We need a motor-driven valve positioner, with its distribution valve, for our laboratory instruments. It connects one common line to any of five others and shuts all five between positions. Plan on 800 a year. The liquids are reagents and buffers at up to 7 bar, through our usual 0.06 inch (1.524 mm) passages, and they mustn't touch metal. Each line has a standard 1/4-28 flat-bottom port and takes 1/4 inch bore hose. People lean on hoses, so a barb has to survive 50 N sideways.

Valve friction varies a lot, so I want 0.53 N m at the valve and a top speed of 691 degrees a second. It should reach the next port within 250 ms, confirm that the drive has arrived, and find its position again after a power cut. It gets 24 V DC and 1.5 A at most. Our loom ends in a 15-pin D-sub socket, so the unit carries the plug, and pushing the loom on can put 50 N on it. It must speak RS-232, RS-485 and CAN, with up to 16 units on one chain.

The bay allows 55 mm width including the barbs, 100 mm height, 160 mm depth without the valve and 220 mm overall. Keep it under 1.3 kg with the valve. We fix things with M3 screws, and different instruments hold it from different sides. It lives indoors at 15 to 40 °C and needs no splash rating, but a weeping valve must drip where we can see it and not run into the drive. Service people must be able to change the valve from the front without opening the electronics.

---

**What the valve asks of the drive**

The load is seal friction. Two lapped faces must stay shut at 7 bar. If pressure creeps under the whole 12 mm sealing face it lifts with 0.7 × 113 mm² = 79 N. I press the faces together with about 121 N, or 98 N at the low end of the springs' scatter.

Breaking away takes 0.3 × 121 N × 4.1 mm = 0.15 N m at the faces, 0.05 at a greased stem seal and 0.01 elsewhere: 0.21 N m. With both dry and the springs at their strongest, 165 N, I estimate 0.51. So 0.53 is needed, with little to spare.

**Direct drive or gears**

A smaller motor with a gearhead would give the torque, but adds backlash between motor and port. Top speed is only 115 rpm, or 384 full steps a second, which suits a stepper driving directly. Ports 72° apart are exactly 40 steps of 1.8°.

I choose a NEMA 17 motor 60 long that holds 0.85 N m. Microstepping at 1.5 A rms, less 20% for losses, leaves 0.68. At top speed the hot winding needs about 13 V for resistance and back-EMF and 10 V for inductance. At right angles these make 17 V of the 24. Power is 6.4 W at the shaft, 17.6 in copper and about 4 in electronics: 28 W of 36.

The next port takes 72/691 = 0.10 s plus one ramp. A ramp of 0.10 s makes 0.20 s in all and needs about 1.5 mN m for the rotor's inertia. There is no brake: seal friction and a standstill current of 0.5 A hold the position.

**Fitting the bay**

A board beside the motor needs 42.3 + 6 for its supports + 1.6 for the board + 6.1 for a header + 1.5 of sheet = 57.5 mm, over the 55 allowed. Under the motor there is height to spare, so the controller lies there and a small upright board behind it carries the host plug and switches.

Radial ports would spread the barbs to about 75 mm. Ports parallel to the axis would put hoses 13 mm apart, too close for fingers. Tilting the outer five by 20° opens that to 18.5 mm at the barbs and keeps the width at 45.

**One bore for motor and valve**

The housing is the base. A single 22.05 bore centres the motor's 22 pilot at one end and the valve's at the other, so they lie within 0.05 of each other. It is milled from 6061 bar and black anodised. A casting would need tooling and still need this bore and most of the holes machined. M3 threads in top, foot and both sides suit the different instruments.

A stainless coupling sits on the motor's flat. Its slot takes a blade on the valve stem, so the valve pulls straight off. The slot is 0.5 off centre, so the valve goes in one way only. Blade, drive pins and stator key together lose about 2.2°, or 0.15 mm at the passages' 3.8 radius.

**Keeping liquid off metal**

A PTFE rotor would creep under constant spring load. I use an alumina stator and rotor, bought ground and lapped. A groove in the rotor joins the centre to one outer passage. Halfway between ports a land of about 0.6 separates it from its neighbours.

Ports cut in plastic would have weak threads, and bare aluminium ports would wet metal. So the aluminium body carries the threads but stays dry. Each port's floor is a PCTFE insert that squeezes a PTFE washer onto the stator. The liquid meets alumina, PTFE, PCTFE and the PEEK fittings.

Six fittings at an estimated 315 N each push the stator back with 1.8 kN. Four M2.5 screws hold body to collar: 450 N each, 133 MPa on 3.39 mm².

Four disc springs in series press the faces. With one spring, a length error of 0.2 would use most of its 0.25 deflection. A thrust bearing carries this force inside the valve, so the motor never feels it. An O-ring on the stem runs in a polished stainless sleeve. Drains ahead of and behind that seal open under the valve, in front of the housing.

Collar, body, stem, sleeve and inserts are turned. At this volume that needs no moulds.

**Knowing where it is**

A slipping stepper loses whole rotor teeth, 7.2° each. A disc on the rear shaft with 24 slots, read by two light barriers in quadrature, gives 96 states a turn, 3.75° apart on average, so a slip shows. One narrow slot marks home. A sensor at the valve would also see a broken coupling, but it would sit among the drains. This one reports only the motor; I accept that, as the brief asks to confirm that the drive has arrived.

**Sheet metal, heat and wiring**

Frame halves, bottom cover and encoder guard are 1.5 mm DC01 steel, laser cut, bent and zinc plated. The frame leaves 41.5 mm inside and the motor is 42.3 wide, so each side has a window that the motor stands in. Tabs step inward to keep screw heads within the 44.5 width.

The stepper driver loses about 2.6 W. Vias, a soft pad and a 3 mm aluminium plate lead it into the bottom cover. At an estimated 24 K/W it runs 62 K above the 60 °C air under the motor: 122 °C of a permitted 150.

Motor and encoder leads stay inside the frame. Their plugs open to opposite sides and can be drawn once the frame is off. A 16-position switch sets the address.

**Building and servicing it**

Coupling, guard, disc and sensor board go on the motor, which is screwed into the housing from the front. The boards, plugged together, go down into the cover and then back, until the host plug is through the rear panel. The cover lifts into the housing. Then come the two plugs and the frame halves.

The valve is stacked in its body, ports down, and enters from the front on two screws reached along grooves. Washers, inserts and fittings follow. To change a valve, the fittings beside the grooves come out first.

**Check against the brief**

- Five ways and a common line, shut between: met by geometry, with 0.6 of land against up to 0.1 of play.
- 7 bar: 98 N against 79 N at worst; leakage to be tested.
- 1.524 mm passages: met as the narrowest bore; play can offset the groove by up to 0.1. Each washer leaves a small wider pocket.
- No wetted metal: met.
- 1/4-28 ports and 1/4 inch hose: met, with a flat floor 6.35 deep and an 8.5 barb for the 6.35 bore.
- 50 N on a barb: at the barb's middle, 50 × 16.2 mm gives about 58 MPa at the thread root, against about 100 for PEEK. At its tip, 21.75 mm out, it is about 78. This is the weakest outside part, and a snapped barb would spray reagent at whoever leans there. So the fitting has a short stud of 8 and a hexagon 4.5 long: with 10 and 7.5 its tip would stand 26.75 mm out, and about 96 MPa would leave almost no margin. These sums leave out the thread's notch, which must be worked in before release. To be tested.
- 0.53 N m at 691°/s: 0.68 calculated; the motor's pull-out curve is to be tested. A dry valve at 0.51 leaves only 4% on guessed friction, so its breakaway torque has to be measured before the design is released.
- Next port in 250 ms: calculated, to be tested.
- Arrival confirmed and home found: provided for at the motor, to be tested; a broken coupling goes unseen.
- 24 V, 1.5 A: 28 W calculated, to be tested.
- 15-pin plug, RS-232, RS-485 and CAN, 16 addresses: provided. RS-232 links one unit only; a full chain needs RS-485 or CAN and is to be tested.
- 50 N on the plug: about 104 MPa at the panel's bend, below the steel's yield of at least 140. Met.
- Width 45, height 86.6, depth 139.4, overall 194 mm, against 55, 100, 160 and 220: met.
- Mass about 1.12 kg, estimated: to be weighed.
- M3 fixing from several sides: met.
- 15 to 40 °C: driver temperature to be tested, with the assumed 60 °C under the motor. The winding's temperature isn't shown and is still to be worked out.
- Visible drips: drains provided, to be tested.
- Valve changed from the front: met, with some fittings removed.
- 800 a year: every process suits it; not costed.

design.py (build123d, millimetres) builds the pieces and their assembly, and ends with product, the parts list, where each made piece names the folder of its shop programs. Its other words: bodies: what moves as one, the first standing still; joins: how the copies of a body hold; joints: a tree, each at 0 in the pose drawn; flexible: thin and springy; cables: drawn only; order: each copy with the way it comes from, and how far; show: about six seconds of the product at work; stands: false if it is held, hung or bolted down; mounted: what a wall, door or bench holds; part_of: the larger machine; yearly: how many are made in a year; spec: the ratings, loads, sizes and flows of such a product; drives: what moves each axis; tools: tool points with their payload. Part 1 of 2:

FILE: design.py
"""Rotary valve positioner, high-torque version, with a five-way ceramic distribution valve.

x runs along the motor's axis toward the valve, from the housing's rear face; z is up from the housing's foot.
"""

from math import cos, dist, radians, sin, tan

from build123d import *


LOW = (Align.CENTER, Align.CENTER, Align.MIN)
HIGH = (Align.CENTER, Align.CENTER, Align.MAX)

# Envelope without the valve
DEPTH = 139.4
HEIGHT = 86.6
WIDTH = 44.5
AXIS_Z = 51.5

# Threads and holes
PITCH = {2.5: 0.45, 3: 0.5, 4: 0.7}
CLEAR = {2.5: 2.9, 3: 3.4}
COUNTERBORE = {2.5: 5, 3: 6}
POINT = 0.3  # length of a drill's point, as a share of its diameter
REAM_STOCK = 0.2
REAM_ROOM = 0.6  # drilled beyond the reamer
MOUTH = 0.3  # chamfer at a hole's mouth
LEAD_IN = 0.5
DOWEL_D = 2.5
DOWEL_L = 6
DOWEL_GRIP = 0.02  # interference of the pressed dowels

# Housing
HOUSING_L = 38
PAD_H = 1.4  # raised front that stands in the host's panel
PAD_W = 43.3
PAD_INSET = 1.2
PAD_R = 0.8
EDGE_BREAK = 0.3  # round both sides and their recesses
FRONT_X = HOUSING_L + PAD_H
FOOT_X = 23.5
FOOT_H = 7
BORE_D = 22.05  # one bore centres the motor's NEMA 17 pilot of 22 and the valve
RECESS_DEEP = 4
RECESS_Y = WIDTH / 2 - RECESS_DEEP
UPPER_RECESS_L = 11.5
UPPER_RECESS_Z = 72
UPPER_RECESS_R = 4
LOWER_RECESS_W = 11
TAB_SCREW_X = 5.7
UPPER_TAB_Z = 79
LOWER_TAB_Z = 25
SIDE_HOLE_X = 26.6
SIDE_HOLE_PITCH = 16
TOP_HOLE_X = 32.6
TOP_HOLE_Y = 18.25  # the foot has the same pair
THREAD_DEEP = 6
DRILLED_DEEP = 7.5
COVER_SCREW_X = 28.4
COVER_SCREW_Z = 11.2
COVER_SCREW_SINK = (7.2, 2.5)  # diameter, depth
BOARD_SLOT = (23, 35, 18, 4)  # length, width, ceiling and corner radius of the room for the board
LUG_SLOT = (35.8, 28, 18, 3.5)  # the same for the cover's lugs
UPPER_SLOT = (33, 22, 36, 7.5)  # the same for tall parts
MOTOR_SCREW_L = 25
MOTOR_SCREW_X = 20.3  # under their lock washers: they enter 3.7 of the motor's 4.5

# Sheet metal
SHEET = 1.5
BEND_R = 1.2
BEND_OUT = BEND_R + SHEET
CLINCH_HOLE = 4.2
JOGGLE = RECESS_DEEP - SHEET  # the tabs step in at 45 degrees
JOGGLE_ANGLE = 45

# Frame halves
FRAME_TOP = 84
UPPER_TAB_W = 10
UPPER_TAB_END = 11
UPPER_TAB_R = 3
LOWER_TAB_W = 9
LOWER_TAB_END = 10.5
LOWER_TAB_R = 4.2
TABS = ((UPPER_TAB_Z, UPPER_TAB_W, UPPER_TAB_END, UPPER_TAB_R), (LOWER_TAB_Z, LOWER_TAB_W, LOWER_TAB_END, LOWER_TAB_R))
FRONT_JOGGLE_X = -1.5
TAB_ROOT = FRONT_JOGGLE_X - SHEET
STRAP_END_X = -4.3
WINDOW_X = -66
WINDOW_Z = (LOWER_TAB_Z + LOWER_TAB_W / 2, UPPER_TAB_Z - UPPER_TAB_W / 2)
WINDOW_R = 4
FAR_WINDOW_R = 12  # its upper corner keeps clear of the sunk slope
SLIT_X = -88.3
SLIT_W = 1.6
SLIT_Z = 23.5
REAR_JOGGLE_Z = 21
REAR_JOGGLE = 3.5  # sinks the screw and its washer under the frame's side
REAR_TAB_ROOT = REAR_JOGGLE_Z + SHEET
REAR_TAB_Z = 8
REAR_TAB_R = 2.5
REAR_SCREW = (-94.4, 12.5)
SLOPE = 40
SLOPE_X = -54  # where the sloping bend's line meets the top edge
SLOPE_START = 1.2  # of the flanges, down the slope
SLOPE_SWEEP = 2  # their lower ends run out so much further at the free edge
REAR_X = round(FRONT_X - DEPTH + BEND_OUT * sin(radians(SLOPE)), 1)  # the slope's lower corner ends the envelope
LAP = 6  # the far half's flange lies under the near one's
FAR_SUNK = SHEET + 0.3
FRAME_NUTS = ((-28, UPPER_TAB_Z), (-92.1, 40.2))
LABEL = (19, 38, 0.1)
LABEL_AT = (-77, 33.1)

# Bottom cover with its rear panel
COVER_Z = FOOT_H - SHEET
COVER_REAR_X = -88.5
COVER_FRONT_X = 21.4
COVER_R = 2
LUG_L = 9
LUG_TOP = 15.7
LUG_Y = LUG_SLOT[1] / 2 - 0.15  # room for the brake's scatter; the screws draw the lugs home
PANEL_X = -88.4  # inner face
REAR_LUG_Y = WIDTH / 2 - SHEET - REAR_JOGGLE
PANEL_NECK = REAR_LUG_Y - BEND_OUT
PANEL_RELIEF = 1.6
PANEL_STEPS = ((21, 20.25), (36, 18.5))  # height at which each half width begins
PANEL_TOP = 50
REAR_LUG_W = 8.6
DSUB_Z = 29
DSUB_CUTOUT = (27.6, 11.4, 2.5)  # width, height, corner radius; as high as a DA-15's usual cut-out for rear mounting
SWITCH_Z = 42.5
ADDRESS_Y = 9
ADDRESS_WINDOW = 9
OPTIONS_Y = -7.5
OPTIONS_WINDOW = (13, 8)
STANDOFF_H = 6
STANDOFFS = [(x, y) for x in (-52, 12.5) for y in (-13, 13)]  # the rear pair stands clear of the board socket's tails as the boards go in

# Stepper motor, NEMA 17
MOTOR_S = 42.3
MOTOR_L = 60
MOTOR_PITCH = 31
FRONT_CAP = 8
REAR_CAP = 9
STACK_L = MOTOR_L - FRONT_CAP - REAR_CAP
CAP_CORNER = (4.2, 1.2)  # chamfer, radius of its edges
STACK_CORNER = (5.4, 4)
LAMINATION = 1  # seams of every second sheet
STACK_DIMPLES = 21
MOTOR_PILOT = (22, 2)
MOTOR_THREAD = 4.5
SHAFT_D = 5
SHAFT_FLAT = 2  # from the axis
SHAFT_FRONT = 22
SHAFT_REAR = 14
FLAT_LENGTHS = (15, 10)  # in front and behind
ROTOR_D = 26
ROTOR_TEETH = 50
ROTOR_CUP = 9.5
ROTOR_END_GAP = 1  # between the rotor's ends and the caps' bearing bosses
MAGNET_L = 2
POLES = 8
POLE_W = 3.4
YOKE = 17.8  # from the axis to the yoke's inner flats
SHOE = 14.4  # from the axis to the back of a pole's shoe
COIL = 2.4  # depth of a winding
INSULATOR = 0.6
MOTOR_BEARING = (5, 16, 5)  # 625
MOTOR_BEARING_Z = (-6, -57.5)
ENCODER_HOLES = 19.05  # the usual pattern for encoders
OUTLET = (5, 9, 4)  # length, width and height of the leads' outlet

# Encoder
DISC_D = 32
DISC_T = 0.5
DISC_X = -67.2  # front face
SLOTS = 24
SLOT_R = 14.1
SLOT = (2, 1.7)  # radial length, width
HOME_SLOT_W = 1  # narrower than the rest, so that both barriers still go dark together beside it
HUB = (12, 6)  # diameter, length
HUB_SPIGOT = (9, 1.2)
HUB_FLAT = 3.5  # from the axis, in line with the set screw: it clocks the disc's home mark to the shaft
GLUE_PLAY = 0.1
GUARD_HALF = 20
GUARD_ARM = 23
GUARD_SIDE_L = 12
GUARD_TOP_L = 6.5
GUARD_HOLE = 12
GUARD_SCREW_HOLE = 2.7  # a close fit on M2.5 locates the light barriers
GUARD_FOOT = (11.75, 7.5, 16)  # distance from the middle, width, length
GUARD_FOOT_DROP = 19.2  # below the axis
SENSOR_SCREW_X = -71.5
BARRIER_Y = 4.1  # two and a quarter slots apart, for quadrature
BARRIER = (6.5, 3, 7)
BARRIER_X = DISC_X - DISC_T / 2
BARRIER_LEADS = (4.75, 1.6)
LEAD_HOUSING = (9, 2.8, 4.5)

# Boards and their connectors
PCB = 1.6
PCB_R = 1
MAIN_X = (-77, 16.5)
MAIN_W = 34
MAIN_Z = COVER_Z + STANDOFF_H
MAIN_TOP = MAIN_Z + PCB
SENSOR_X = (-76, -63)
SENSOR_W = 33
SENSOR_Z = AXIS_Z - GUARD_FOOT_DROP - PCB
SENSOR_PADS_X = -70  # middle of the row of leads
DSUB = (39.2, 12.5, 6.8)  # DA-15 to IEC 60807-3: flange, and its height over the board
DSUB_SHELL = (25.25, 8.36, 5.9)  # inside
DSUB_SCREWS = 33.3
JACK_THREAD = (2.85, 0.635, 6)  # 4-40 UNC
JACK_HOLE = 3.4  # lets the interface board find the controller's socket
INTERFACE_X = PANEL_X + DSUB[2] + PCB  # underside
INTERFACE_W = 40
GRID = 2.54
HEADER_WAYS = 10  # in each of two rows
HEADER_H = 2.5
SOCKET_L = 8.5
SOCKET_GAP = 0.5  # to the header's bar
SOCKET_LEGS = 11.3  # from its mouth to the middle between its two rows of tails
SOCKET_TAIL = 3  # below the board's top
LINK_X = INTERFACE_X + HEADER_H + SOCKET_GAP + SOCKET_LEGS
LINK_PIN = (0.64, 1)  # square pin and its hole
BOARDS_SLIDE = 6.7  # both boards come down so far ahead: 0.8 clear of the rear panel, 0.7 of the cover's lugs
BOARDS_LIFT = 0.8  # and go back so high, 0.3 over the thermal pad, before they are set down
PLUG_Y = 15.5  # the plugs go in from the sides, and end so far out
MOTOR_SOCKET_X = -11  # on the far side
MOTOR_SOCKET = (12.4, 6.1, 7, 2.5, 9.8, 2.2)  # JST XH, side entry: width, height, depth, pitch, mated depth, legs behind it
ENCODER_SOCKET_X = -17  # on the near side
ENCODER_SOCKET = (9.9, 4.8, 6, 2, 8, 0.25)  # JST PH, side entry
LEAD_BEND = 4  # radius of the leads behind their plugs
WIRE_D = 1.2

# The stepper driver's heat goes down through vias, a soft pad and an aluminium plate into the bottom cover
DRIVER = (MOTOR_SOCKET_X - 15, 8.5)
THERMAL_PAD = (14, 16, 2)  # squeezed to 1.5
SPREADER_T = 3
SPREADER_X = (-57, -18)  # ends short of the sockets' tails
SPREADER_W = 36
SPREADER_CORNER = 18  # cut off under the encoder's socket
SPREADER_HOLE = CLINCH_HOLE + 0.3  # the two rear standoffs locate it

# Valve: outside
COLLAR_D = 42.5
COLLAR_L = 10
COLLAR_BLEND = 0.6
BODY_D = 34
BODY_EDGE_X = 68
BODY_END_X = 71.8
BODY_BLEND = 0.5
GROOVE_D = 6
VALVE_SCREW_R = 18
PORTS = 5
PORT_ANGLES = [(270 + k * 360 / PORTS) % 360 for k in range(PORTS)]
PORT_TILT = 20
PORT_R = 13
PORT_X = BODY_EDGE_X + (BODY_D / 2 - PORT_R) * tan(radians(PORT_TILT))
PORT_THREAD = (6.35, 0.907)  # the usual 1/4-28 UNF flat-bottom port, threaded from its mouth
PORT_DEEP = 6.35  # that port's 1/4 inch, down to the flat floor
PORT_DRILL = 5.5
PORT_TAPPED = 7
PORT_MOUTH = 0.2
PASSAGE_D = 1.524
KEY_PIN = (3, 6)
KEY_PIN_X = 58
VENT_X = 54.2
VENT_D = 2.5
DRAIN_X = 52.3
DRAIN_D = 3
# x, angle, diameter and depth of each hole in the body's side
RADIAL_HOLES = (
    (VENT_X, 90, VENT_D, 5.2),  # vent over the sliding faces
    (DRAIN_X, 270, DRAIN_D, 5.2),  # drain under the rotor
    (KEY_PIN_X, 90, KEY_PIN[0] - 0.05, 6.6),  # seat of the stator's key pin
    (60, 240, VENT_D, 6.5),  # weep hole for the ports' washers
)

# Valve: inside, from the ports backward. The liquid meets only the fittings, the ports' inserts and washers, and the two ceramics.
STATOR_X = 54  # the sliding faces
STATOR_D = 24
STATOR_DEEP = 10.5  # under each port's mouth
STATOR_FLAT = 0.25  # a flat for each port is ground so deep into its cone
CHAMBER_D = STATOR_D + 0.06
PASSAGE_R = 3.8  # the passages run together, so that the sliding faces are small
KEY_NOTCH = (3.05, 10.4)  # width, floor from the axis: it lies wholly outside the rotor
ROTOR = (15, 4)  # diameter, thickness
ROTOR_FACE = (12, 1)  # diameter and height of its raised face; a land of 1.1 seals outside the passages
FLANGE = (16, 5.5)
O_RING = (12.5, 2)  # 60 Shore A
O_RING_GROOVE = (12.8, 2.5)  # the ring is squeezed 0.3, or 15%, fills 74% and runs in PFPE grease
THRUST = (8, 16, 5)  # F8-16M
SPRING = (16, 8.2, 0.4)  # DIN 2093 C
SPRING_FREE = 0.9
SPRING_FITTED = 0.65  # 121 N, 98 to 165 with the springs' scatter and the stack 0.2 long or short; 7 bar under the rotor's whole face lifts with 79 N
SPRINGS = 4  # in series
SHIM = (8.2, 16, 0.5)
BUSH = (8, 10, 6)
SPRING_BORE = 16.2  # guides the springs clear of the turning stem
SLEEVE = (SPRING_BORE, 19, 6)  # bore, seat, length; the stem seal's track, stainless and polished to Ra 0.2
SLEEVE_GRIP = 0.04  # interference
SEAL_LEAD = (0.5, 1.5)
LEAK_ROOM = 19.6  # at the collar's nose; it leads the sleeve in, and leaves 2 round the rotor for leaks to run off
STEM_D = 7.98  # 8 f7
BLADE = (3, 7)  # thickness, length
BLADE_OFFSET = 0.5  # the valve goes in one way only
DRIVE_PIN_R = 4.3
DRIVE_PIN_ANGLES = (15, 165)  # not opposite, so that the rotor goes in one way only
DRIVE_PIN_PROUD = 2.5
DRIVE_HOLE = (DOWEL_D + 0.05, DRIVE_PIN_PROUD + 0.3)  # ground into the rotor
DRIVE_SLOT = 0.2  # the second hole is so much longer, for the pins' distance
PILOT_D = BORE_D - 0.05
BODY_GAP = 0.1  # the body stands clear of the collar, so that its screws clamp the stator on the collar's nose
BODY_SCREW_R = 14.5
BODY_SCREW_ANGLES = (45, 135, 225, 315)
BODY_PIN_ANGLE = 290  # a dowel on the screws' circle clocks the body and carries the faces' torque
BODY_PIN_HOLE = (DOWEL_D + 0.03, DOWEL_L / 2 + 0.5)
VALVE_SCREW_GRIP = 5
VALVE_SCREW_L = 10  # all six screws of the valve
LOCATING_PIN_R = 16
LOCATING_HOLE = (DOWEL_D + 0.1, 4)
LOCATING_SEAT = DOWEL_L / 2 + 0.5  # in the collar
ROTOR_X = STATOR_X - ROTOR[1]
FLANGE_X = ROTOR_X - FLANGE[1]
THRUST_X = FLANGE_X - THRUST[2]
SPRING_X = THRUST_X - SPRINGS * SPRING_FITTED
SHIM_X = SPRING_X - SHIM[2]
NOSE_SLOT = STATOR_X - FLANGE_X - SLEEVE[2]  # the way to vent and drain crosses the collar's nose right down to the sleeve
BEARING_DRAIN_X = THRUST_X + THRUST[2] / 2  # what passes the seal runs out under the thrust bearing
BUSH_X = SHIM_X - BUSH[2]
BLADE_X = BUSH_X - 0.5  # root of the blade
COLLAR_X = FRONT_X + COLLAR_L  # its front face
BODY_X = COLLAR_X + BODY_GAP

# Coupling
COUPLING = (14, 18)  # diameter, length
COUPLING_X = BLADE_X - 0.5 - COUPLING[1]
COUPLING_SCREW = 5  # from its rear end
BLADE_PLAY = 0.08  # H11/d11 takes up the offset between motor and valve; with the drive pins' play the groove stops within 0.1 of its port

# Each port's floor is an insert, which seals on the stator with a washer
PORT_WASHER = (2.8, 5.3, 0.8)  # 3 x 5 x 1 as sold; the insert squeezes it out to the seat's wall and the fitting's thrust keeps it so, with its bore clear of the passage
INSERT_SEAT = 5.3  # under the thread's core, so that the insert passes the thread freely
INSERT_GRIP = 0.09  # interference
INSERT_PILOT = (INSERT_SEAT - 0.02, 1.7)  # diameter, length; only the band above it grips, so that the fitting's thrust reaches the washer
INSERT_BORE = 1.6
INSERT_L = STATOR_DEEP - PORT_WASHER[2] - PORT_DEEP

# Barbed fittings for hose of 1/4 inch bore
FITTING_STUD = 8  # under the hexagon; a longer one moves the barb out and bends the thread's root harder
FITTING_NOSE = (5.2, 0.8)
FITTING_NECK = FITTING_STUD - PORT_DEEP  # stays outside the port
FITTING_HEX = (9.5, 4.5)  # across flats, length; short for the same reason
FITTING_HEX_R = 0.4
FITTING_SHANK = (6.2, 6.3)
FITTING_BARB = (8.5, 7.5)
FITTING_TIP = (5.8, 1.8)
FITTING_BLEND = 0.5
FITTING_L = FITTING_NECK + FITTING_HEX[1] + FITTING_SHANK[1] + FITTING_BARB[1] + FITTING_TIP[1]
FITTING_BORE = (1.6, 4)  # at the nose and at the tip
FITTING_TURNS = (10, 20, 0, 0, 0, 0)


# Places

def on_axis(x, turn=0):
    """On the motor's axis at x: local z points to the valve, local y up."""
    return Plane((x, 0, AXIS_Z), (0, 1, 0), (1, 0, 0)).location * Rot(0, 0, turn)


def on_side(side, x, z, y=WIDTH / 2):
    """On the near (-1) or far (1) side: local z points outward."""
    return Plane((x, side * y, z), (1, 0, 0), (0, side, 0)).location


def on_board(side, x, socket):
    """The back of a socket that lies on the controller board: local z points to the near (-1) or far (1) side, local y down."""
    return Plane((x, side * (PLUG_Y - socket[4]), MAIN_TOP + socket[1] / 2), (side, 0, 0), (0, side, 0)).location


def on_port(turn, x=0):
    """The mouth of an outer port, for a piece whose origin lies on the axis at x: local z points out of it."""
    return Rot(0, 0, turn) * Pos(PORT_R, 0, PORT_X - x) * Rot(0, PORT_TILT, 0)


def slope_point(down, out=0):
    """x and z of a point down the slope, and outward from where the near half's bend begins."""
    c, s = cos(radians(SLOPE)), sin(radians(SLOPE))
    return SLOPE_X - down * c - out * s, FRAME_TOP - down * s + out * c


def polar(r, angle):
    return r * cos(radians(angle)), r * sin(radians(angle))


BODY_SCREWS = [polar(BODY_SCREW_R, a) for a in BODY_SCREW_ANGLES]
BODY_PIN = polar(BODY_SCREW_R, BODY_PIN_ANGLE)
DRIVE_PINS = [polar(DRIVE_PIN_R, a) for a in DRIVE_PIN_ANGLES]
SEAT_DEEP = STATOR_DEEP - STATOR_FLAT
SEAT_X = BODY_END_X - SEAT_DEEP  # the flat middle of the stator's seat
SEAT_R = BODY_D / 2 - (BODY_END_X - BODY_EDGE_X) / tan(radians(PORT_TILT)) - SEAT_DEEP * tan(radians(PORT_TILT / 2))


def seat_x(r):
    """The stator's conical seat, which lies square to the outer ports, at the radius r."""
    return SEAT_X - (r - SEAT_R) * tan(radians(PORT_TILT))


# Shared features

def drilled(d, deep, mouth=0):
    """A drilled hole with its point, from z = 0 downward."""
    with BuildPart() as hole:
        with BuildSketch(Plane.XZ):
            rim = [(d / 2, -mouth), (d / 2 + mouth, 0)] if mouth else [(d / 2, 0)]
            Polygon((0, 0), (0, -deep - POINT * d), (d / 2, -deep), *rim, align=None)
        revolve(axis=Axis.Z)
    return hole.part


def reamed(d, deep, mouth=0):
    """A blind reamed hole, from z = 0 downward."""
    with BuildPart() as hole:
        add(drilled(round(d - REAM_STOCK, 1), deep + REAM_ROOM))
        Cylinder(d / 2, deep, align=HIGH)
        if mouth:
            Cone(d / 2, d / 2 + mouth, mouth, align=HIGH)
    return hole.part


def tapped(d, thread=THREAD_DEEP, deep=DRILLED_DEEP, mouth=MOUTH):
    """A blind tapped hole, from z = 0 downward."""
    with BuildPart() as hole:
        add(drilled(d - PITCH[d], deep))
        Cylinder(d / 2, thread, align=HIGH)
        if mouth:
            Cone(d / 2, d / 2 + mouth, mouth, align=HIGH)
    return hole.part


def strip(*points):
    """The section of bent sheet whose middle runs through the points."""
    with BuildSketch() as section:
        with BuildLine():
            FilletPolyline(*points, radius=BEND_R + SHEET / 2)
        trace(line_width=SHEET)
    return section.sketch


def corners(sketch, *points):
    return [v for v in sketch.vertices() if any(abs(v.X - x) + abs(v.Y - y) < 0.01 for x, y in points)]


def ring(bore, outside, length, edge=0):
    with BuildPart() as part:
        Cylinder(outside / 2, length, align=LOW)
        if edge:
            chamfer(part.edges().filter_by(GeomType.CIRCLE), edge)
        Cylinder(bore / 2, length, align=LOW, mode=Mode.SUBTRACT)
    return part.part


# Housing and sheet metal

def make_housing():
    with BuildPart() as housing:
        with BuildSketch(Plane.XZ):
            Polygon((0, FOOT_H), (FOOT_X, FOOT_H), (FOOT_X, 0), (HOUSING_L, 0), (HOUSING_L, HEIGHT), (0, HEIGHT), align=None)
        extrude(amount=WIDTH / 2, both=True)
        with BuildSketch(Plane.YZ.offset(HOUSING_L)):
            with Locations((0, HEIGHT / 2)):
                RectangleRounded(PAD_W, HEIGHT - 2 * PAD_INSET, PAD_R)
        extrude(amount=PAD_H)
        # Rooms that are open below and behind
        for length, width, ceiling, radius in (BOARD_SLOT, LUG_SLOT, UPPER_SLOT):
            with BuildSketch():
                RectangleRounded(2 * length, width, radius)
            extrude(amount=ceiling, mode=Mode.SUBTRACT)
        # Recesses for the frame's tabs
        for side in (-1, 1):
            with BuildSketch(Plane.XZ.offset(-side * RECESS_Y)):
                with Locations((0, HEIGHT)):
                    RectangleRounded(2 * UPPER_RECESS_L, 2 * (HEIGHT - UPPER_RECESS_Z), UPPER_RECESS_R)
                with Locations((0, LOWER_TAB_Z)):
                    SlotCenterToCenter(2 * TAB_SCREW_X, LOWER_RECESS_W)
            extrude(amount=-side * RECESS_DEEP, mode=Mode.SUBTRACT)
        levels = housing.edges().filter_by(Plane.XZ).group_by(Axis.Y)
        chamfer(levels[0] + levels[-1], EDGE_BREAK)
        # Bore for motor and valve, and their screws
        with Locations(on_axis(FRONT_X)):
            CounterSinkHole(BORE_D / 2, BORE_D / 2 + LEAD_IN, FRONT_X, 90)
            with GridLocations(MOTOR_PITCH, MOTOR_PITCH, 2, 2):
                CounterBoreHole(CLEAR[3] / 2, COUNTERBORE[3] / 2, FRONT_X - MOTOR_SCREW_X, FRONT_X)
            with PolarLocations(VALVE_SCREW_R, 2):
                add(tapped(2.5), mode=Mode.SUBTRACT)
            with Locations((0, LOCATING_PIN_R)):
                add(drilled(*LOCATING_HOLE, MOUTH), mode=Mode.SUBTRACT)
        with Locations(on_axis(0)):
            Cone(BORE_D / 2 + LEAD_IN, BORE_D / 2, LEAD_IN, align=LOW, mode=Mode.SUBTRACT)
        for side in (-1, 1):
            with Locations(on_side(side, TAB_SCREW_X, UPPER_TAB_Z, RECESS_Y), on_side(side, SIDE_HOLE_X, AXIS_Z)):
                add(tapped(3), mode=Mode.SUBTRACT)
            with Locations(on_side(side, TAB_SCREW_X, LOWER_TAB_Z, RECESS_Y)):
                CounterSinkHole(1.5, 1.5 + MOUTH, RECESS_Y - UPPER_SLOT[1] / 2, 90)
            with Locations(on_side(side, SIDE_HOLE_X, AXIS_Z - SIDE_HOLE_PITCH)):
                CounterSinkHole(1.5, 1.5 + MOUTH, (WIDTH - MOTOR_PITCH) / 2, 90)
            with Locations(on_side(side, COVER_SCREW_X, COVER_SCREW_Z)):
                CounterBoreHole(CLEAR[3] / 2, COVER_SCREW_SINK[0] / 2, COVER_SCREW_SINK[1], WIDTH / 2)
            # Mounting holes in the top and the foot
            with Locations(Pos(TOP_HOLE_X, side * TOP_HOLE_Y, HEIGHT), Location((TOP_HOLE_X, side * TOP_HOLE_Y, 0), (180, 0, 0))):
                add(tapped(3), mode=Mode.SUBTRACT)
    return housing.part


def slope_ends(sunk):
    """Where a half's sloping bend begins and ends. sunk: how far it lies under the near half's."""
    return slope_point(SLOPE_START, -sunk), slope_point((SLOPE_X - REAR_X + sunk * sin(radians(SLOPE))) / cos(radians(SLOPE)) - SLOPE_SWEEP, -sunk)


def frame_side(sunk, window_r):
    """The flat side of a frame half; x and y are the product's x and z."""
    top, bottom = slope_ends(sunk)
    slit, notch = SLIT_X - SLIT_W, WINDOW_Z[0] - LOWER_TAB_W
    with BuildSketch() as side:
        Polygon(top, (REAR_X, bottom[1] - SLOPE_SWEEP * sin(radians(SLOPE))), (REAR_X, REAR_TAB_ROOT), (slit, REAR_TAB_ROOT), (slit, SLIT_Z), (SLIT_X, SLIT_Z), (SLIT_X, FOOT_H), (STRAP_END_X, FOOT_H),
                (STRAP_END_X, notch), (TAB_ROOT, notch), (TAB_ROOT, FRAME_TOP), (top[0] + 0.5, FRAME_TOP), align=None)
        with BuildSketch(mode=Mode.SUBTRACT) as window:
            Polygon((0, WINDOW_Z[0]), (0, WINDOW_Z[1]), (WINDOW_X, WINDOW_Z[1]), (WINDOW_X, WINDOW_Z[0]), align=None)
            fillet(corners(window, (WINDOW_X, WINDOW_Z[0])), WINDOW_R)
            fillet(corners(window, (WINDOW_X, WINDOW_Z[1])), window_r)
        with Locations(*FRAME_NUTS):
            Circle(CLINCH_HOLE / 2, mode=Mode.SUBTRACT)
    return side.sketch


def frame_half(sunk, window_r):
    """One side of the frame, lying on its outer face."""
    mid, slit, (top, bottom) = SHEET / 2, SLIT_X - SLIT_W, slope_ends(sunk)
    with BuildPart() as half:
        extrude(frame_side(sunk, window_r), amount=SHEET)
        # Two joggled tabs in front
        for z, width, end, radius in TABS:
            section = strip((TAB_ROOT, mid), (FRONT_JOGGLE_X, mid), (FRONT_JOGGLE_X + JOGGLE, mid + JOGGLE), (end, mid + JOGGLE))
            extrude(Plane.XZ.offset(-z) * section, amount=width / 2, both=True)
            fillet(half.edges().filter_by(Axis.Z).filter_by_position(Axis.Y, z - width, z + width).group_by(Axis.X)[-1], radius)
        # One at the lower rear corner
        section = strip((REAR_TAB_ROOT, mid), (REAR_JOGGLE_Z, mid), (REAR_JOGGLE_Z - REAR_JOGGLE, mid + REAR_JOGGLE), (REAR_TAB_Z, mid + REAR_JOGGLE))
        extrude(Plane.YZ.offset(REAR_X) * section, amount=slit - REAR_X, dir=(1, 0, 0))
        fillet(half.edges().filter_by(Axis.Z).filter_by_position(Axis.X, REAR_X - 1, slit + 1).group_by(Axis.Y)[0], REAR_TAB_R)
        with Locations((TAB_SCREW_X, UPPER_TAB_Z), (TAB_SCREW_X, LOWER_TAB_Z), REAR_SCREW):
            Cylinder(CLEAR[3] / 2, REAR_JOGGLE + SHEET, align=LOW, mode=Mode.SUBTRACT)
        # Sloping back
        outward, uphill = (*polar(1, 90 + SLOPE), 0), (*polar(1, SLOPE), 0)
        section = strip((-0.1, mid), (BEND_R + mid, mid), (BEND_R + mid, (WIDTH + LAP) / 2))
        extrude(Plane((*bottom, 0), outward, uphill) * section, amount=dist(top, bottom), dir=uphill)
        with BuildSketch(Plane((*bottom, 0), uphill, outward).offset(BEND_R)):
            Polygon((0, -BEND_OUT), (-SLOPE_SWEEP, -(WIDTH + LAP) / 2), (0, -(WIDTH + LAP) / 2), align=None)
        extrude(amount=SHEET)
    return half.part


def make_far_frame():
    return frame_half(FAR_SUNK, FAR_WINDOW_R)


def make_near_frame():
    with BuildPart() as half:
        add(mirror(frame_half(0, WINDOW_R), Plane.XY, mode=Mode.PRIVATE))
    return half.part


def dsub_outline(width, height, radius):
    """The D of a D-sub shell: its flanks lean in by 10 degrees."""
    lean = tan(radians(10))
    top = width / 2 + radius * lean
    with BuildSketch() as outline:
        Polygon((top, height / 2), (-top, height / 2), (height * lean - top, -height / 2), (top - height * lean, -height / 2), align=None)
        fillet(outline.vertices(), radius)
    return outline.sketch


def cover_floor():
    root, tongue = PANEL_X + BEND_R + 1, LUG_Y - BEND_OUT - 1
    half = [(root, PANEL_NECK), (root + 1, PANEL_NECK), (root + 1, PANEL_NECK + PANEL_RELIEF), (COVER_REAR_X, PANEL_NECK + PANEL_RELIEF),
            (COVER_REAR_X, WIDTH / 2), (COVER_FRONT_X, WIDTH / 2), (COVER_FRONT_X, tongue), (COVER_SCREW_X + LUG_L / 2, tongue)]
    with BuildSketch() as floor:
        Polygon(*[(x, -y) for x, y in half], *half[::-1], align=None)
        fillet(corners(floor, (COVER_FRONT_X, WIDTH / 2), (COVER_FRONT_X, -WIDTH / 2)), COVER_R)
        with Locations(*STANDOFFS):
            Circle(CLINCH_HOLE / 2, mode=Mode.SUBTRACT)
    return floor.sketch


def cover_panel():
    """The wide upper part of the rear panel; x and y are the product's y and z."""
    (low, wide), (high, narrow) = PANEL_STEPS
    half = [(wide, low), (wide, high), (narrow, high), (narrow, PANEL_TOP)]
    with BuildSketch() as panel:
        Polygon(*half, *[(-y, z) for y, z in half[::-1]], align=None)
        fillet(corners(panel, (narrow, PANEL_TOP), (-narrow, PANEL_TOP)), COVER_R)
        with Locations((ADDRESS_Y, SWITCH_Z)):
            Circle(ADDRESS_WINDOW / 2, mode=Mode.SUBTRACT)
        with Locations((OPTIONS_Y, SWITCH_Z)):
            RectangleRounded(*OPTIONS_WINDOW, 1, mode=Mode.SUBTRACT)
        with Locations((0, DSUB_Z)):
            add(dsub_outline(*DSUB_CUTOUT), mode=Mode.SUBTRACT)
            with GridLocations(DSUB_SCREWS, 0, 2, 1):
                Circle(JACK_HOLE / 2, mode=Mode.SUBTRACT)
    return panel.sketch


def make_bottom_cover():
    """Its underside lies at z = 0."""
    mid = SHEET / 2
    with BuildPart() as cover:
        extrude(cover_floor(), amount=SHEET)
        # Lugs that stand inside the housing
        section = strip((mid - LUG_Y, LUG_TOP - COVER_Z), (mid - LUG_Y, mid), (LUG_Y - mid, mid), (LUG_Y - mid, LUG_TOP - COVER_Z))
        extrude(Plane.YZ.offset(COVER_SCREW_X) * section, amount=LUG_L / 2, both=True)
        fillet(cover.edges().filter_by(Axis.Y).group_by(Axis.Z)[-1], COVER_R)
        # Rear panel for the host's plug and the switches
        section = strip((PANEL_X + BEND_R + 1, mid), (PANEL_X - mid, mid), (PANEL_X - mid, PANEL_STEPS[0][0] - COVER_Z))
        extrude(Plane.XZ * section, amount=PANEL_NECK, both=True)
        extrude(Plane((PANEL_X, 0, -COVER_Z), (0, 1, 0), (1, 0, 0)) * cover_panel(), amount=SHEET, dir=(-1, 0, 0))
        # Lugs behind the frame's rear tabs
        y = REAR_LUG_Y - mid
        section = strip((REAR_X, -y), (PANEL_X - mid, -y), (PANEL_X - mid, y), (REAR_X, y))
        extrude(Plane.XY.offset(REAR_SCREW[1] - COVER_Z) * section, amount=REAR_LUG_W / 2, both=True)
        fillet(cover.edges().filter_by(Axis.Y).group_by(Axis.X)[0], COVER_R)
        with Locations(*[Location((x, 0, z - COVER_Z), (90, 0, 0)) for x, z in (REAR_SCREW, (COVER_SCREW_X, COVER_SCREW_Z))]):
            Cylinder(CLINCH_HOLE / 2, WIDTH, mode=Mode.SUBTRACT)
    return cover.part


def spreader_outline():
    (rear, front), half = SPREADER_X, SPREADER_W / 2
    with BuildSketch() as outline:
        Polygon((rear, -half), (front - SPREADER_CORNER, -half), (front, SPREADER_CORNER - half), (front, half), (rear, half), align=None)
        fillet(outline.vertices(), COVER_R)
        with Locations(*STANDOFFS[:2]):
            Circle(SPREADER_HOLE / 2, mode=Mode.SUBTRACT)
    return outline.sketch


def make_heat_spreader():
    with BuildPart() as spreader:
        extrude(spreader_outline(), amount=SPREADER_T)
    return spreader.part


def make_thermal_pad():
    """As cut, before the board squeezes it."""
    with BuildPart() as pad:
        Box(*THERMAL_PAD, align=LOW)
    return pad.part


def make_label():
    with BuildPart() as label:
        with BuildSketch():
            RectangleRounded(LABEL[0], LABEL[1], 1.6)
        extrude(amount=LABEL[2])
    return label.part


# Encoder

def make_encoder_guard():
    """z = 0 lies on the motor's rear cap; the flanges point to -z."""
    mid, arm = SHEET / 2, GUARD_ARM / 2
    foot_y, foot_w, foot_l = GUARD_FOOT
    bottom, top = BEND_OUT - GUARD_FOOT_DROP, GUARD_HALF - BEND_OUT
    with BuildPart() as guard:
        with BuildSketch():
            with Locations((0, (bottom + arm) / 2)):
                Rectangle(2 * foot_y + foot_w, arm - bottom)
        extrude(amount=-SHEET)
        section = strip((mid - GUARD_HALF, -GUARD_SIDE_L), (mid - GUARD_HALF, -mid), (GUARD_HALF - mid, -mid), (GUARD_HALF - mid, -GUARD_SIDE_L))
        extrude(Plane.XZ * section, amount=arm, both=True)
        section = strip((0, -mid), (GUARD_HALF - mid, -mid), (GUARD_HALF - mid, -GUARD_TOP_L))
        extrude(Plane.YZ * section, amount=arm, both=True)
        # Two feet carry the sensor board
        section = strip((bottom + 1, -mid), (mid - GUARD_FOOT_DROP, -mid), (mid - GUARD_FOOT_DROP, -foot_l))
        for side in (-1, 1):
            extrude(Plane.YZ.offset(side * foot_y) * section, amount=foot_w / 2, both=True)
            with Locations(Location((side * foot_y, -GUARD_FOOT_DROP, SENSOR_SCREW_X + MOTOR_L), (-90, 0, 0))):
                Cylinder(CLINCH_HOLE / 2, SHEET, align=LOW, mode=Mode.SUBTRACT)
        Hole(GUARD_HOLE / 2, SHEET)
        with GridLocations(ENCODER_HOLES, 0, 2, 1):
            Hole(GUARD_SCREW_HOLE / 2, SHEET)
    return guard.part


def disc_outline():
    with BuildSketch() as outline:
        Circle(DISC_D / 2)
        with BuildSketch(mode=Mode.SUBTRACT):  # D-shaped bore
            Circle(HUB_SPIGOT[0] / 2)
            with Locations((0, HUB_FLAT + GLUE_PLAY / 2)):
                Rectangle(HUB_SPIGOT[0], HUB_SPIGOT[0], align=(Align.CENTER, Align.MIN), mode=Mode.SUBTRACT)
        with PolarLocations(SLOT_R, SLOTS - 1, 270 + 360 / SLOTS, 360 - 360 / SLOTS):
            Rectangle(*SLOT, mode=Mode.SUBTRACT)
        with Locations((0, -SLOT_R)):  # one narrow slot is the home mark
            Rectangle(HOME_SLOT_W, SLOT[0], mode=Mode.SUBTRACT)
    return outline.sketch


def make_encoder_disc():
    with BuildPart() as disc:
        extrude(disc_outline(), amount=DISC_T)
    return disc.part


def make_encoder_hub():
    """The disc is bonded to the shoulder at z = 0."""
    (d, length), (spigot, tall) = HUB, HUB_SPIGOT
    with BuildPart() as hub:
        Cylinder(d / 2, length, align=HIGH)
        Cylinder((spigot - GLUE_PLAY) / 2, tall, align=LOW)
        Cylinder(SHAFT_D / 2, 3 * length, mode=Mode.SUBTRACT)
        ends = hub.edges().filter_by(GeomType.CIRCLE).group_by(Axis.Z)
        chamfer(ends[0] + ends[-1], MOUTH)
        with Locations((0, HUB_FLAT, 0)):
            Box(d, d, tall, align=(Align.CENTER, Align.MIN, Align.MIN), mode=Mode.SUBTRACT)
        with Locations(Location((0, 0, -length / 2), (-90, 0, 0))):
            Cylinder(1.5, d, align=LOW, mode=Mode.SUBTRACT)
    return hub.part


def make_light_barrier():
    length, width, height = BARRIER
    with BuildPart() as barrier:
        Box(length, width, height, align=LOW)
        with Locations((0, 0, 2)):
            Box(3, width, height, align=LOW, mode=Mode.SUBTRACT)
    return barrier.part


# Coupling and valve

def make_coupling():
    d, length = COUPLING
    with BuildPart() as coupling:
        Cylinder(d / 2, length, align=LOW)
        chamfer(coupling.edges().filter_by(GeomType.CIRCLE), LEAD_IN)
        with Locations(Rot(180, 0, 0)):
            CounterSinkHole(SHAFT_D / 2, SHAFT_D / 2 + MOUTH, length, 90)
        with Locations(Location((0, 0, COUPLING_SCREW), (-90, 0, 0))):
            Cylinder(2, d, align=LOW, mode=Mode.SUBTRACT)
        # Slot for the stem's blade, with a lead-in
        half = BLADE[0] / 2
        with BuildSketch(Plane.XZ):
            with Locations((BLADE_OFFSET, length)):
                Polygon((-half, -BLADE[1]), (half, -BLADE[1]), (half, -LEAD_IN), (half + LEAD_IN, 0), (-half - LEAD_IN, 0), (-half, -LEAD_IN), align=None)
        extrude(amount=d, both=True, mode=Mode.SUBTRACT)
    return coupling.part


def make_valve_collar():
    """z = 0 lies on the housing's front. Its nose centres the body and bears the stator's rim."""
    tail, floor, nose = BUSH_X - FRONT_X, SHIM_X - FRONT_X, STATOR_X - FRONT_X
    with BuildPart() as collar:
        Cylinder(COLLAR_D / 2, COLLAR_L, align=LOW)
        chamfer(collar.edges().group_by(Axis.Z)[0], MOUTH)
        fillet(collar.edges().group_by(Axis.Z)[-1], COLLAR_BLEND)
        Cylinder(PILOT_D / 2, -tail, align=HIGH)
        Cylinder(STATOR_D / 2, nose, align=LOW)
        ends = collar.edges().filter_by(GeomType.CIRCLE).group_by(Axis.Z)
        chamfer(ends[0] + ends[-1], LEAD_IN)
        with BuildSketch(Plane.XZ):
            bush, springs, sleeve, shoulder = BUSH[1] / 2, SPRING_BORE / 2, SLEEVE[1] / 2, FLANGE_X - FRONT_X
            Polygon((0, tail), (bush + MOUTH, tail), (bush, tail + MOUTH), (bush, floor), (springs, floor), (springs, shoulder - MOUTH), (springs + MOUTH, shoulder),
                    (sleeve, shoulder), (sleeve, nose - NOSE_SLOT), (LEAK_ROOM / 2, nose), (0, nose), align=None)
        revolve(axis=Axis.Z, mode=Mode.SUBTRACT)
        with Locations((0, 0, nose)):
            Box(DRAIN_D, COLLAR_D, NOSE_SLOT, align=HIGH, mode=Mode.SUBTRACT)
        with Locations(Location((0, 0, BEARING_DRAIN_X - FRONT_X), (90, 0, 0))):
            Cylinder(VENT_D / 2, COLLAR_D, align=LOW, mode=Mode.SUBTRACT)
        with Locations((0, 0, COLLAR_L)):
            with PolarLocations(VALVE_SCREW_R, 2):
                CounterBoreHole(CLEAR[2.5] / 2, COUNTERBORE[2.5] / 2, COLLAR_L - VALVE_SCREW_GRIP, COLLAR_L)
            with Locations(BODY_PIN):
                add(reamed(DOWEL_D - DOWEL_GRIP, LOCATING_SEAT), mode=Mode.SUBTRACT)
        with Locations(*[Location((x, y, 0), (180, 0, 0)) for x, y in BODY_SCREWS]):
            CounterBoreHole(CLEAR[2.5] / 2, COUNTERBORE[2.5] / 2, COLLAR_L - VALVE_SCREW_GRIP, COLLAR_L)
        with Locations(Location((0, LOCATING_PIN_R, 0), (180, 0, 0))):
            add(reamed(DOWEL_D - DOWEL_GRIP, LOCATING_SEAT), mode=Mode.SUBTRACT)
    return collar.part


def make_seal_sleeve():
    """z = 0 lies on the collar's shoulder; the O-ring comes in at the other end."""
    bore, outside, length = SLEEVE[0] / 2, (SLEEVE[1] + SLEEVE_GRIP) / 2, SLEEVE[2]
    with BuildPart() as sleeve:
        with BuildSketch(Plane.XZ):
            Polygon((bore, 0), (outside - MOUTH, 0), (outside, LEAD_IN), (outside, length), (bore + SEAL_LEAD[0], length), (bore, length - SEAL_LEAD[1]), align=None)
        revolve(axis=Axis.Z)
    return sleeve.part


def port():
    """A 1/4-28 UNF port from z = 0 downward, and under it the seat of its insert."""
    r = PORT_THREAD[0] / 2
    with BuildPart() as hole:
        Cone(r, r + 2 * PORT_MOUTH, 2 * PORT_MOUTH)
        Cylinder(r, PORT_TAPPED, align=HIGH)
        Cylinder(INSERT_SEAT / 2, STATOR_DEEP + LEAD_IN, align=HIGH)
    return hole.part


def make_port_insert():
    """z = 0 is the port's flat floor."""
    with BuildPart() as insert:
        Cylinder((INSERT_SEAT + INSERT_GRIP) / 2, INSERT_L - INSERT_PILOT[1], align=HIGH)
        with Locations((0, 0, INSERT_PILOT[1] - INSERT_L)):
            Cone(INSERT_PILOT[0] / 2, (INSERT_SEAT + INSERT_GRIP) / 2, MOUTH, align=HIGH)
        Cylinder(INSERT_PILOT[0] / 2, INSERT_L, align=HIGH)
        chamfer(insert.edges().group_by(Axis.Z)[0], MOUTH)
        Hole(INSERT_BORE / 2)
    return insert.part


def make_valve_body():
    """z = 0 is its rear face."""
    r, chamber = BODY_D / 2, CHAMBER_D / 2
    seat, edge, end = SEAT_X - BODY_X, BODY_EDGE_X - BODY_X, BODY_END_X - BODY_X
    with BuildPart() as body:
        with BuildSketch(Plane.XZ) as profile:
            Polygon((0, seat), (SEAT_R, seat), (chamber, seat_x(chamber) - BODY_X), (chamber, MOUTH), (chamber + MOUTH, 0), (r - MOUTH, 0), (r, MOUTH), (r, edge),
                    (r - (end - edge) / tan(radians(PORT_TILT)), end), (0, end), align=None)
            fillet(corners(profile, (r, edge)), BODY_BLEND)
        revolve(axis=Axis.Z)
        with PolarLocations(VALVE_SCREW_R, 2):  # grooves let the key reach the valve's screws
            Cylinder(GROOVE_D / 2, end, align=LOW, mode=Mode.SUBTRACT)
        with Locations(Pos(0, 0, end), *[on_port(a, BODY_X) for a in PORT_ANGLES]):
            add(port(), mode=Mode.SUBTRACT)
        with Locations(*[Location((x, y, 0), (180, 0, 0)) for x, y in BODY_SCREWS]):
            add(tapped(2.5), mode=Mode.SUBTRACT)
        with Locations(Location((*BODY_PIN, 0), (180, 0, 0))):
            add(reamed(*BODY_PIN_HOLE, MOUTH), mode=Mode.SUBTRACT)
        for x, angle, d, deep in RADIAL_HOLES:
            with Locations(Rot(0, 0, angle) * Location((r, 0, x - BODY_X), (0, 90, 0))):
                add(drilled(d, deep), mode=Mode.SUBTRACT)
    return body.part


def make_valve_stator():
    """z = 0 is its lapped face."""
    r, top = STATOR_D / 2, SEAT_X - STATOR_X
    floors = [mouth * Pos(0, 0, -STATOR_DEEP) for mouth in (Pos(0, 0, BODY_END_X - STATOR_X), *[on_port(a, STATOR_X) for a in PORT_ANGLES])]
    with BuildPart() as stator:
        with BuildSketch(Plane.XZ) as profile:
            rim = [(r, 0), (r, seat_x(r) - STATOR_X)]
            Polygon((0, 0), *rim, (SEAT_R, top), (0, top), align=None)
            chamfer(corners(profile, *rim), MOUTH)
        revolve(axis=Axis.Z)
        with Locations(*floors):
            Box(STATOR_D, STATOR_D, top, align=LOW, mode=Mode.SUBTRACT)
        # A passage from each port's flat to the lapped face
        for floor, hole in zip(floors, [(0, 0), *[polar(PASSAGE_R, a) for a in PORT_ANGLES]]):
            with Locations(Plane(hole, z_dir=floor.position - Vector(hole))):
                Cylinder(PASSAGE_D / 2, STATOR_D, mode=Mode.SUBTRACT)
        # Notch for the key pin, with a lead-in
        half, lead = KEY_NOTCH[0] / 2, KEY_PIN_X - STATOR_X + MOUTH
        with BuildSketch(Plane.XZ.offset(-KEY_NOTCH[1])):
            Polygon((-half, 0), (half, 0), (half, lead), (half + 3 * LEAD_IN, top), (-half - 3 * LEAD_IN, top), (-half, lead), align=None)
        extrude(amount=-r, mode=Mode.SUBTRACT)
    return stator.part

def make_valve_rotor():
    d, thick = ROTOR
    hole, deep = DRIVE_HOLE
    with BuildPart() as rotor:
        with BuildSketch(Plane.XZ):
            Polygon((0, 0), (d / 2 - MOUTH, 0), (d / 2, MOUTH), (d / 2, thick - ROTOR_FACE[1]), (ROTOR_FACE[0] / 2, thick), (0, thick), align=None)
        revolve(axis=Axis.Z)
        with BuildSketch(Plane.XY.offset(thick)):  # joins the common port to one outer port
            with Locations((0, -PASSAGE_R / 2)):
                SlotCenterToCenter(PASSAGE_R, PASSAGE_D, rotation=90)
        extrude(amount=-PASSAGE_D, mode=Mode.SUBTRACT)
        with BuildSketch():
            with Locations(DRIVE_PINS[0]):
                Circle(hole / 2)
            with Locations(DRIVE_PINS[1]):
                SlotCenterToCenter(DRIVE_SLOT, hole)
        extrude(amount=deep, mode=Mode.SUBTRACT)
        chamfer([edge for wire in rotor.faces().sort_by(Axis.Z)[0].inner_wires() for edge in wire.edges()], MOUTH)
    return rotor.part


def make_valve_stem():
    """z = 0 is the back of its flange."""
    d, thick = FLANGE
    root = BLADE_X - FLANGE_X
    with BuildPart() as stem:
        Cylinder(d / 2, thick, align=LOW)
        chamfer(stem.edges().filter_by(GeomType.CIRCLE), MOUTH)
        with Locations((0, 0, (thick - O_RING_GROOVE[1]) / 2)):
            add(ring(O_RING_GROOVE[0], d + 1, O_RING_GROOVE[1]), mode=Mode.SUBTRACT)
        Cylinder(STEM_D / 2, BLADE[1] - root, align=HIGH)
        chamfer(stem.edges().group_by(Axis.Z)[0], LEAD_IN)
        with Locations((BLADE_OFFSET, 0, root)), GridLocations(BLADE[0] - BLADE_PLAY + STEM_D, 0, 2, 1):
            Box(STEM_D, d, BLADE[1], align=HIGH, mode=Mode.SUBTRACT)
        with Locations(*[(x, y, thick) for x, y in DRIVE_PINS]):
            add(reamed(DOWEL_D - DOWEL_GRIP, DOWEL_L - DRIVE_PIN_PROUD), mode=Mode.SUBTRACT)
    return stem.part


def make_barbed_fitting():
    """z = 0 lies at the port's mouth."""
    thread, shank, tip = PORT_THREAD[0] / 2, FITTING_SHANK[0] / 2, FITTING_TIP[0] / 2
    nose, shoulder = FITTING_NOSE[1] - PORT_DEEP, FITTING_NECK + FITTING_HEX[1]
    barb = shoulder + FITTING_SHANK[1]
    with BuildPart() as fitting:
        with BuildSketch(Plane.XZ):
            Polygon((0, -PORT_DEEP), (FITTING_NOSE[0] / 2, -PORT_DEEP), (FITTING_NOSE[0] / 2, nose - 0.3), (thread, nose + 0.3), (thread, FITTING_NECK),
                    (shank, FITTING_NECK), (shank, barb), (FITTING_BARB[0] / 2, barb), (tip, barb + FITTING_BARB[1]), (tip, FITTING_L), (0, FITTING_L), align=None)
        revolve(axis=Axis.Z)
        with BuildSketch(Plane.XY.offset(FITTING_NECK)) as hexagon:
            RegularPolygon(FITTING_HEX[0] / 2, 6, major_radius=False)
            fillet(hexagon.vertices(), FITTING_HEX_R)
        extrude(amount=FITTING_HEX[1])
        rounds = fitting.edges().filter_by(GeomType.CIRCLE).filter_by(lambda edge: edge.is_closed)
        fillet(rounds.filter_by_position(Axis.Z, FITTING_NECK - 0.1, shoulder + 0.1), FITTING_BLEND)
        fillet(fitting.edges().group_by(Axis.Z)[-1], MOUTH)
        with Locations((0, 0, FITTING_L)):
            CounterBoreHole(FITTING_BORE[0] / 2, FITTING_BORE[1] / 2, FITTING_L - shoulder + FITTING_HEX[1] / 2, FITTING_L + PORT_DEEP)
    return fitting.part


def make_disc_spring():
    """As fitted; its outer edge stands on z = 0."""
    outside, bore, thick = SPRING
    with BuildPart() as spring:
        with BuildSketch(Plane.XZ):
            Polygon((outside / 2, 0), (outside / 2, thick), (bore / 2, SPRING_FITTED), (bore / 2, SPRING_FITTED - thick), align=None)
        revolve(axis=Axis.Z)
    return spring.part


THRUST_BALL = 2.4
THRUST_TRACK = (THRUST[0] + THRUST[1]) / 4


def thrust_washer(bore, outside):
    with BuildPart() as washer:
        add(ring(bore, outside, (THRUST[2] - 0.7 * THRUST_BALL) / 2, 0.2))
        with Locations((0, 0, THRUST[2] / 2 + 0.04)):
            Torus(THRUST_TRACK, THRUST_BALL / 2 + 0.05, mode=Mode.SUBTRACT)
    return washer.part


def make_thrust_balls():
    with BuildPart() as balls:
        with Locations((0, 0, THRUST[2] / 2 - 0.4)):
            add(ring(THRUST[0] + 0.6, THRUST[1] - 0.6, 0.8))
        with Locations((0, 0, THRUST[2] / 2)), PolarLocations(THRUST_TRACK, 9):
            Sphere(THRUST_BALL / 2)
    return balls.part


def o_ring(bore, cord):
    with BuildPart() as seal:
        Torus((bore + cord) / 2, cord / 2)
    return seal.part


# Stepper motor, bought whole. z = 0 is its front face, and the shaft's flats face +y.

def motor_outline(corner, inset=0):
    cut, radius = corner
    with BuildSketch() as outline:
        Rectangle(MOTOR_S - 2 * inset, MOTOR_S - 2 * inset)
        chamfer(outline.vertices(), cut - 0.6 * inset)
        fillet(outline.vertices(), radius)
    return outline.sketch


def make_motor_front_cap():
    with BuildPart() as cap:
        extrude(motor_outline(CAP_CORNER), amount=-FRONT_CAP)
        Cylinder(MOTOR_PILOT[0] / 2, MOTOR_PILOT[1], align=LOW)
        chamfer(cap.edges().group_by(Axis.Z)[-1], MOUTH)
        with BuildSketch(Plane.XY.offset(-FRONT_CAP)):  # room for the coil ends
            RegularPolygon(YOKE + 0.3, POLES, major_radius=False, rotation=180 / POLES)
            Circle(MOTOR_BEARING[1] / 2 + 2, mode=Mode.SUBTRACT)
        extrude(amount=INSULATOR + COIL + 1.5, mode=Mode.SUBTRACT)
        with Locations((0, 0, -FRONT_CAP)):  # the boss ends short of the rotor
            Cylinder(ROTOR_D / 2, ROTOR_END_GAP, align=LOW, mode=Mode.SUBTRACT)
        with Locations((0, 0, MOTOR_BEARING_Z[0] + MOTOR_BEARING[2])):
            Cylinder(MOTOR_BEARING[1] / 2, FRONT_CAP, align=HIGH, mode=Mode.SUBTRACT)
        Cylinder(5, 3 * FRONT_CAP, mode=Mode.SUBTRACT)
        with GridLocations(MOTOR_PITCH, MOTOR_PITCH, 2, 2):
            Hole(1.5, FRONT_CAP)
    return cap.part


def make_motor_rear_cap():
    inner = REAR_CAP - MOTOR_L
    with BuildPart() as cap:
        extrude(Plane.XY.offset(-MOTOR_L) * motor_outline(CAP_CORNER), amount=REAR_CAP)
        with BuildSketch(Plane.XY.offset(inner)):
            RegularPolygon(YOKE + 0.3, POLES, major_radius=False, rotation=180 / POLES)
            Circle(12, mode=Mode.SUBTRACT)
        extrude(amount=-INSULATOR - COIL - 2, mode=Mode.SUBTRACT)
        with Locations((0, 0, inner)):  # the boss ends short of the rotor
            Cylinder(ROTOR_D / 2, ROTOR_END_GAP, align=HIGH, mode=Mode.SUBTRACT)
        with Locations((0, 0, MOTOR_BEARING_Z[1] - 0.5)):
            Cylinder(MOTOR_BEARING[1] / 2, REAR_CAP, align=LOW, mode=Mode.SUBTRACT)
        with Locations((0, -YOKE, inner)):  # notch for the leads' outlet
            Box(OUTLET[1], MOTOR_S / 2, OUTLET[0], align=(Align.CENTER, Align.MAX, Align.MAX), mode=Mode.SUBTRACT)
        with Locations(Location((0, 0, -MOTOR_L), (180, 0, 0))):
            Hole(5, REAR_CAP)
            with GridLocations(MOTOR_PITCH, MOTOR_PITCH, 2, 2):
                CounterBoreHole(1.6, 2.9, 2.6, REAR_CAP)
            with GridLocations(ENCODER_HOLES, 0, 2, 1):
                Hole(2.5 / 2, 5)
    return cap.part


def winding_slots():
    """The bore and the eight slots between the poles."""
    with BuildSketch() as slots:
        RegularPolygon(YOKE, POLES, major_radius=False, rotation=180 / POLES)
        with PolarLocations(0, POLES):
            Rectangle(YOKE, POLE_W, align=(Align.MIN, Align.CENTER), mode=Mode.SUBTRACT)
            Rectangle(SHOE, 8.6, align=(Align.MIN, Align.CENTER), mode=Mode.SUBTRACT)
        Circle(ROTOR_D / 2 + 0.1)
    return slots.sketch


def make_motor_stator():
    with BuildPart() as stator:
        crest, seam = motor_outline(STACK_CORNER), motor_outline(STACK_CORNER, 0.07)
        loft([Pos(0, 0, -FRONT_CAP - k * LAMINATION / 2) * (crest if k % 2 else seam) for k in range(2 * round(STACK_L / LAMINATION) + 1)], ruled=True)
        for side in (-1, 1):
            with Locations(*[Location((side * MOTOR_S / 2, 0, -FRONT_CAP - (2 * k + 0.5) * LAMINATION), (0, 90, 0)) for k in range(STACK_DIMPLES)]):
                Cylinder(0.3, 0.6, mode=Mode.SUBTRACT)
        extrude(winding_slots(), amount=MOTOR_L, dir=(0, 0, -1), mode=Mode.SUBTRACT)
        with GridLocations(MOTOR_PITCH, MOTOR_PITCH, 2, 2):
            Hole(1.6, MOTOR_L)
    return stator.part


def make_motor_insulator():
    with BuildPart() as insulator:
        with BuildSketch():
            RegularPolygon(YOKE + 0.25, POLES, major_radius=False, rotation=180 / POLES)
            add(winding_slots(), mode=Mode.SUBTRACT)
        extrude(amount=INSULATOR)
        with BuildSketch():
            RegularPolygon(YOKE + 0.25, POLES, major_radius=False, rotation=180 / POLES)
            RegularPolygon(YOKE - 0.3, POLES, major_radius=False, rotation=180 / POLES, mode=Mode.SUBTRACT)
        extrude(amount=INSULATOR + COIL)
    return insulator.part


def make_motor_coil():
    """Wound round the pole on +x; z = 0 is the middle of the stack."""
    length = STACK_L + 2 * INSULATOR
    with BuildPart() as coil:
        with BuildSketch(Plane.YZ.offset(SHOE + 0.1)):
            RectangleRounded(POLE_W + 2 * COIL + 2, length + 2 * COIL, COIL)
            Rectangle(POLE_W, length, mode=Mode.SUBTRACT)
        extrude(amount=YOKE - SHOE - 0.5)
    return coil.part


def make_motor_outlet():
    """Terminal block and outlet of the four leads."""
    length, width, height = OUTLET
    with BuildPart() as outlet:
        with Locations((0, -YOKE - 0.3, REAR_CAP - MOTOR_L)):
            Box(width, MOTOR_S / 2 - YOKE - 0.3 + height, length, align=(Align.CENTER, Align.MAX, Align.MAX))
        chamfer(outlet.edges().filter_by(Axis.Z).group_by(Axis.Y)[0], LEAD_IN)
    return outlet.part


def make_motor_shaft():
    rear = -MOTOR_L - SHAFT_REAR
    with BuildPart() as shaft:
        with Locations((0, 0, rear)):
            Cylinder(SHAFT_D / 2 - 0.005, SHAFT_FRONT - rear, align=LOW)
        chamfer(shaft.edges().filter_by(GeomType.CIRCLE), MOUTH)
        for end, length in zip((SHAFT_FRONT, rear), FLAT_LENGTHS):
            with Locations((0, SHAFT_FLAT + SHAFT_D / 2, end)):
                Box(SHAFT_D, SHAFT_D, 2 * length, mode=Mode.SUBTRACT)
    return shaft.part


def make_motor_rotor_stack():
    with BuildPart() as stack:
        with BuildSketch():
            Circle(ROTOR_D / 2)
            Circle(SHAFT_D / 2 - 0.005, mode=Mode.SUBTRACT)
            with PolarLocations(ROTOR_D / 2, ROTOR_TEETH):
                Rectangle(1.4, 0.9, mode=Mode.SUBTRACT)
        extrude(amount=ROTOR_CUP)
    return stack.part


# Boards, connectors and switches

def bare_board(x0, x1, y0, y1, holes, d):
    with BuildPart() as board:
        with BuildSketch():
            with Locations(((x0 + x1) / 2, (y0 + y1) / 2)):
                RectangleRounded(x1 - x0, y1 - y0, PCB_R)
            with Locations(*holes):
                Circle(d / 2, mode=Mode.SUBTRACT)
        extrude(amount=PCB)
    return board.part


MAIN_OUTLINE = (*MAIN_X, -MAIN_W / 2, MAIN_W / 2, STANDOFFS, 3.2)
SENSOR_OUTLINE = (*SENSOR_X, -SENSOR_W / 2, SENSOR_W / 2, [(SENSOR_SCREW_X, side * GUARD_FOOT[0]) for side in (-1, 1)], 2.7)
INTERFACE_OUTLINE = (-INTERFACE_W / 2, INTERFACE_W / 2, MAIN_Z - DSUB_Z, PANEL_TOP - DSUB_Z, [(side * DSUB_SCREWS / 2, 0) for side in (-1, 1)], 3.2)


def make_controller_board():
    with BuildPart() as board:
        add(bare_board(*MAIN_OUTLINE))
        with Locations((LINK_X, 0, PCB)), GridLocations(GRID, GRID, 2, HEADER_WAYS):
            Hole(LINK_PIN[1] / 2)
    return board.part


def make_sensor_board():
    return bare_board(*SENSOR_OUTLINE)


def make_interface_board():
    """Its origin lies under the middle of the host connector."""
    return bare_board(*INTERFACE_OUTLINE)


def make_host_connector():
    width, height, tall = DSUB
    inside, high, deep = DSUB_SHELL
    with BuildPart() as plug:
        with BuildSketch():
            RectangleRounded(width, height, 1)
        extrude(amount=tall)
        with BuildSketch(Plane.XY.offset(tall)):
            add(dsub_outline(inside + 0.8, high + 0.8, 2.9))
            add(dsub_outline(inside, high, 2.5), mode=Mode.SUBTRACT)
        extrude(amount=deep)
        for count, y in ((8, 1.42), (7, -1.42)):
            with Locations((0, y, tall)), GridLocations(2.77, 0, count, 1):
                Cylinder(0.5, deep - 0.6, align=LOW)
        with Locations((0, 0, tall)), GridLocations(DSUB_SCREWS, 0, 2, 1):
            Hole(JACK_THREAD[0] / 2, tall - 1)
        with GridLocations(DSUB_SCREWS, 0, 2, 1):  # board locks
            Cylinder(1.55, PCB + 1, align=HIGH)
    return plug.part


def make_jack_screw():
    d, _, length = JACK_THREAD
    with BuildPart() as screw:
        with BuildSketch():
            RegularPolygon(4.75 / 2, 6, major_radius=False, rotation=30)
            Circle(d / 2, mode=Mode.SUBTRACT)
        extrude(amount=4.8)
        Cylinder(d / 2, 1, align=LOW)
        Cylinder(d / 2, length, align=HIGH)
    return screw.part


def make_address_switch():
    with BuildPart() as switch:
        Box(7.3, 7.1, 3, align=LOW)
        Cylinder(2.2, 3.4, align=LOW)
        with Locations((0, 0, 3.4)):
            Box(0.7, 3, 1, align=HIGH, mode=Mode.SUBTRACT)
    return switch.part


def make_option_switch():
    with BuildPart() as switch:
        Box(11.7, 6.7, 3, align=LOW)
        with Locations((0, 0, 3)), GridLocations(GRID, 0, 4, 1):
            Box(1.3, 3.6, 0.8, align=HIGH, mode=Mode.SUBTRACT)
        with Locations((0, 0.9, 2.2)), GridLocations(GRID, 0, 4, 1):
            Box(1.3, 1.2, 1.4, align=LOW)
    return switch.part
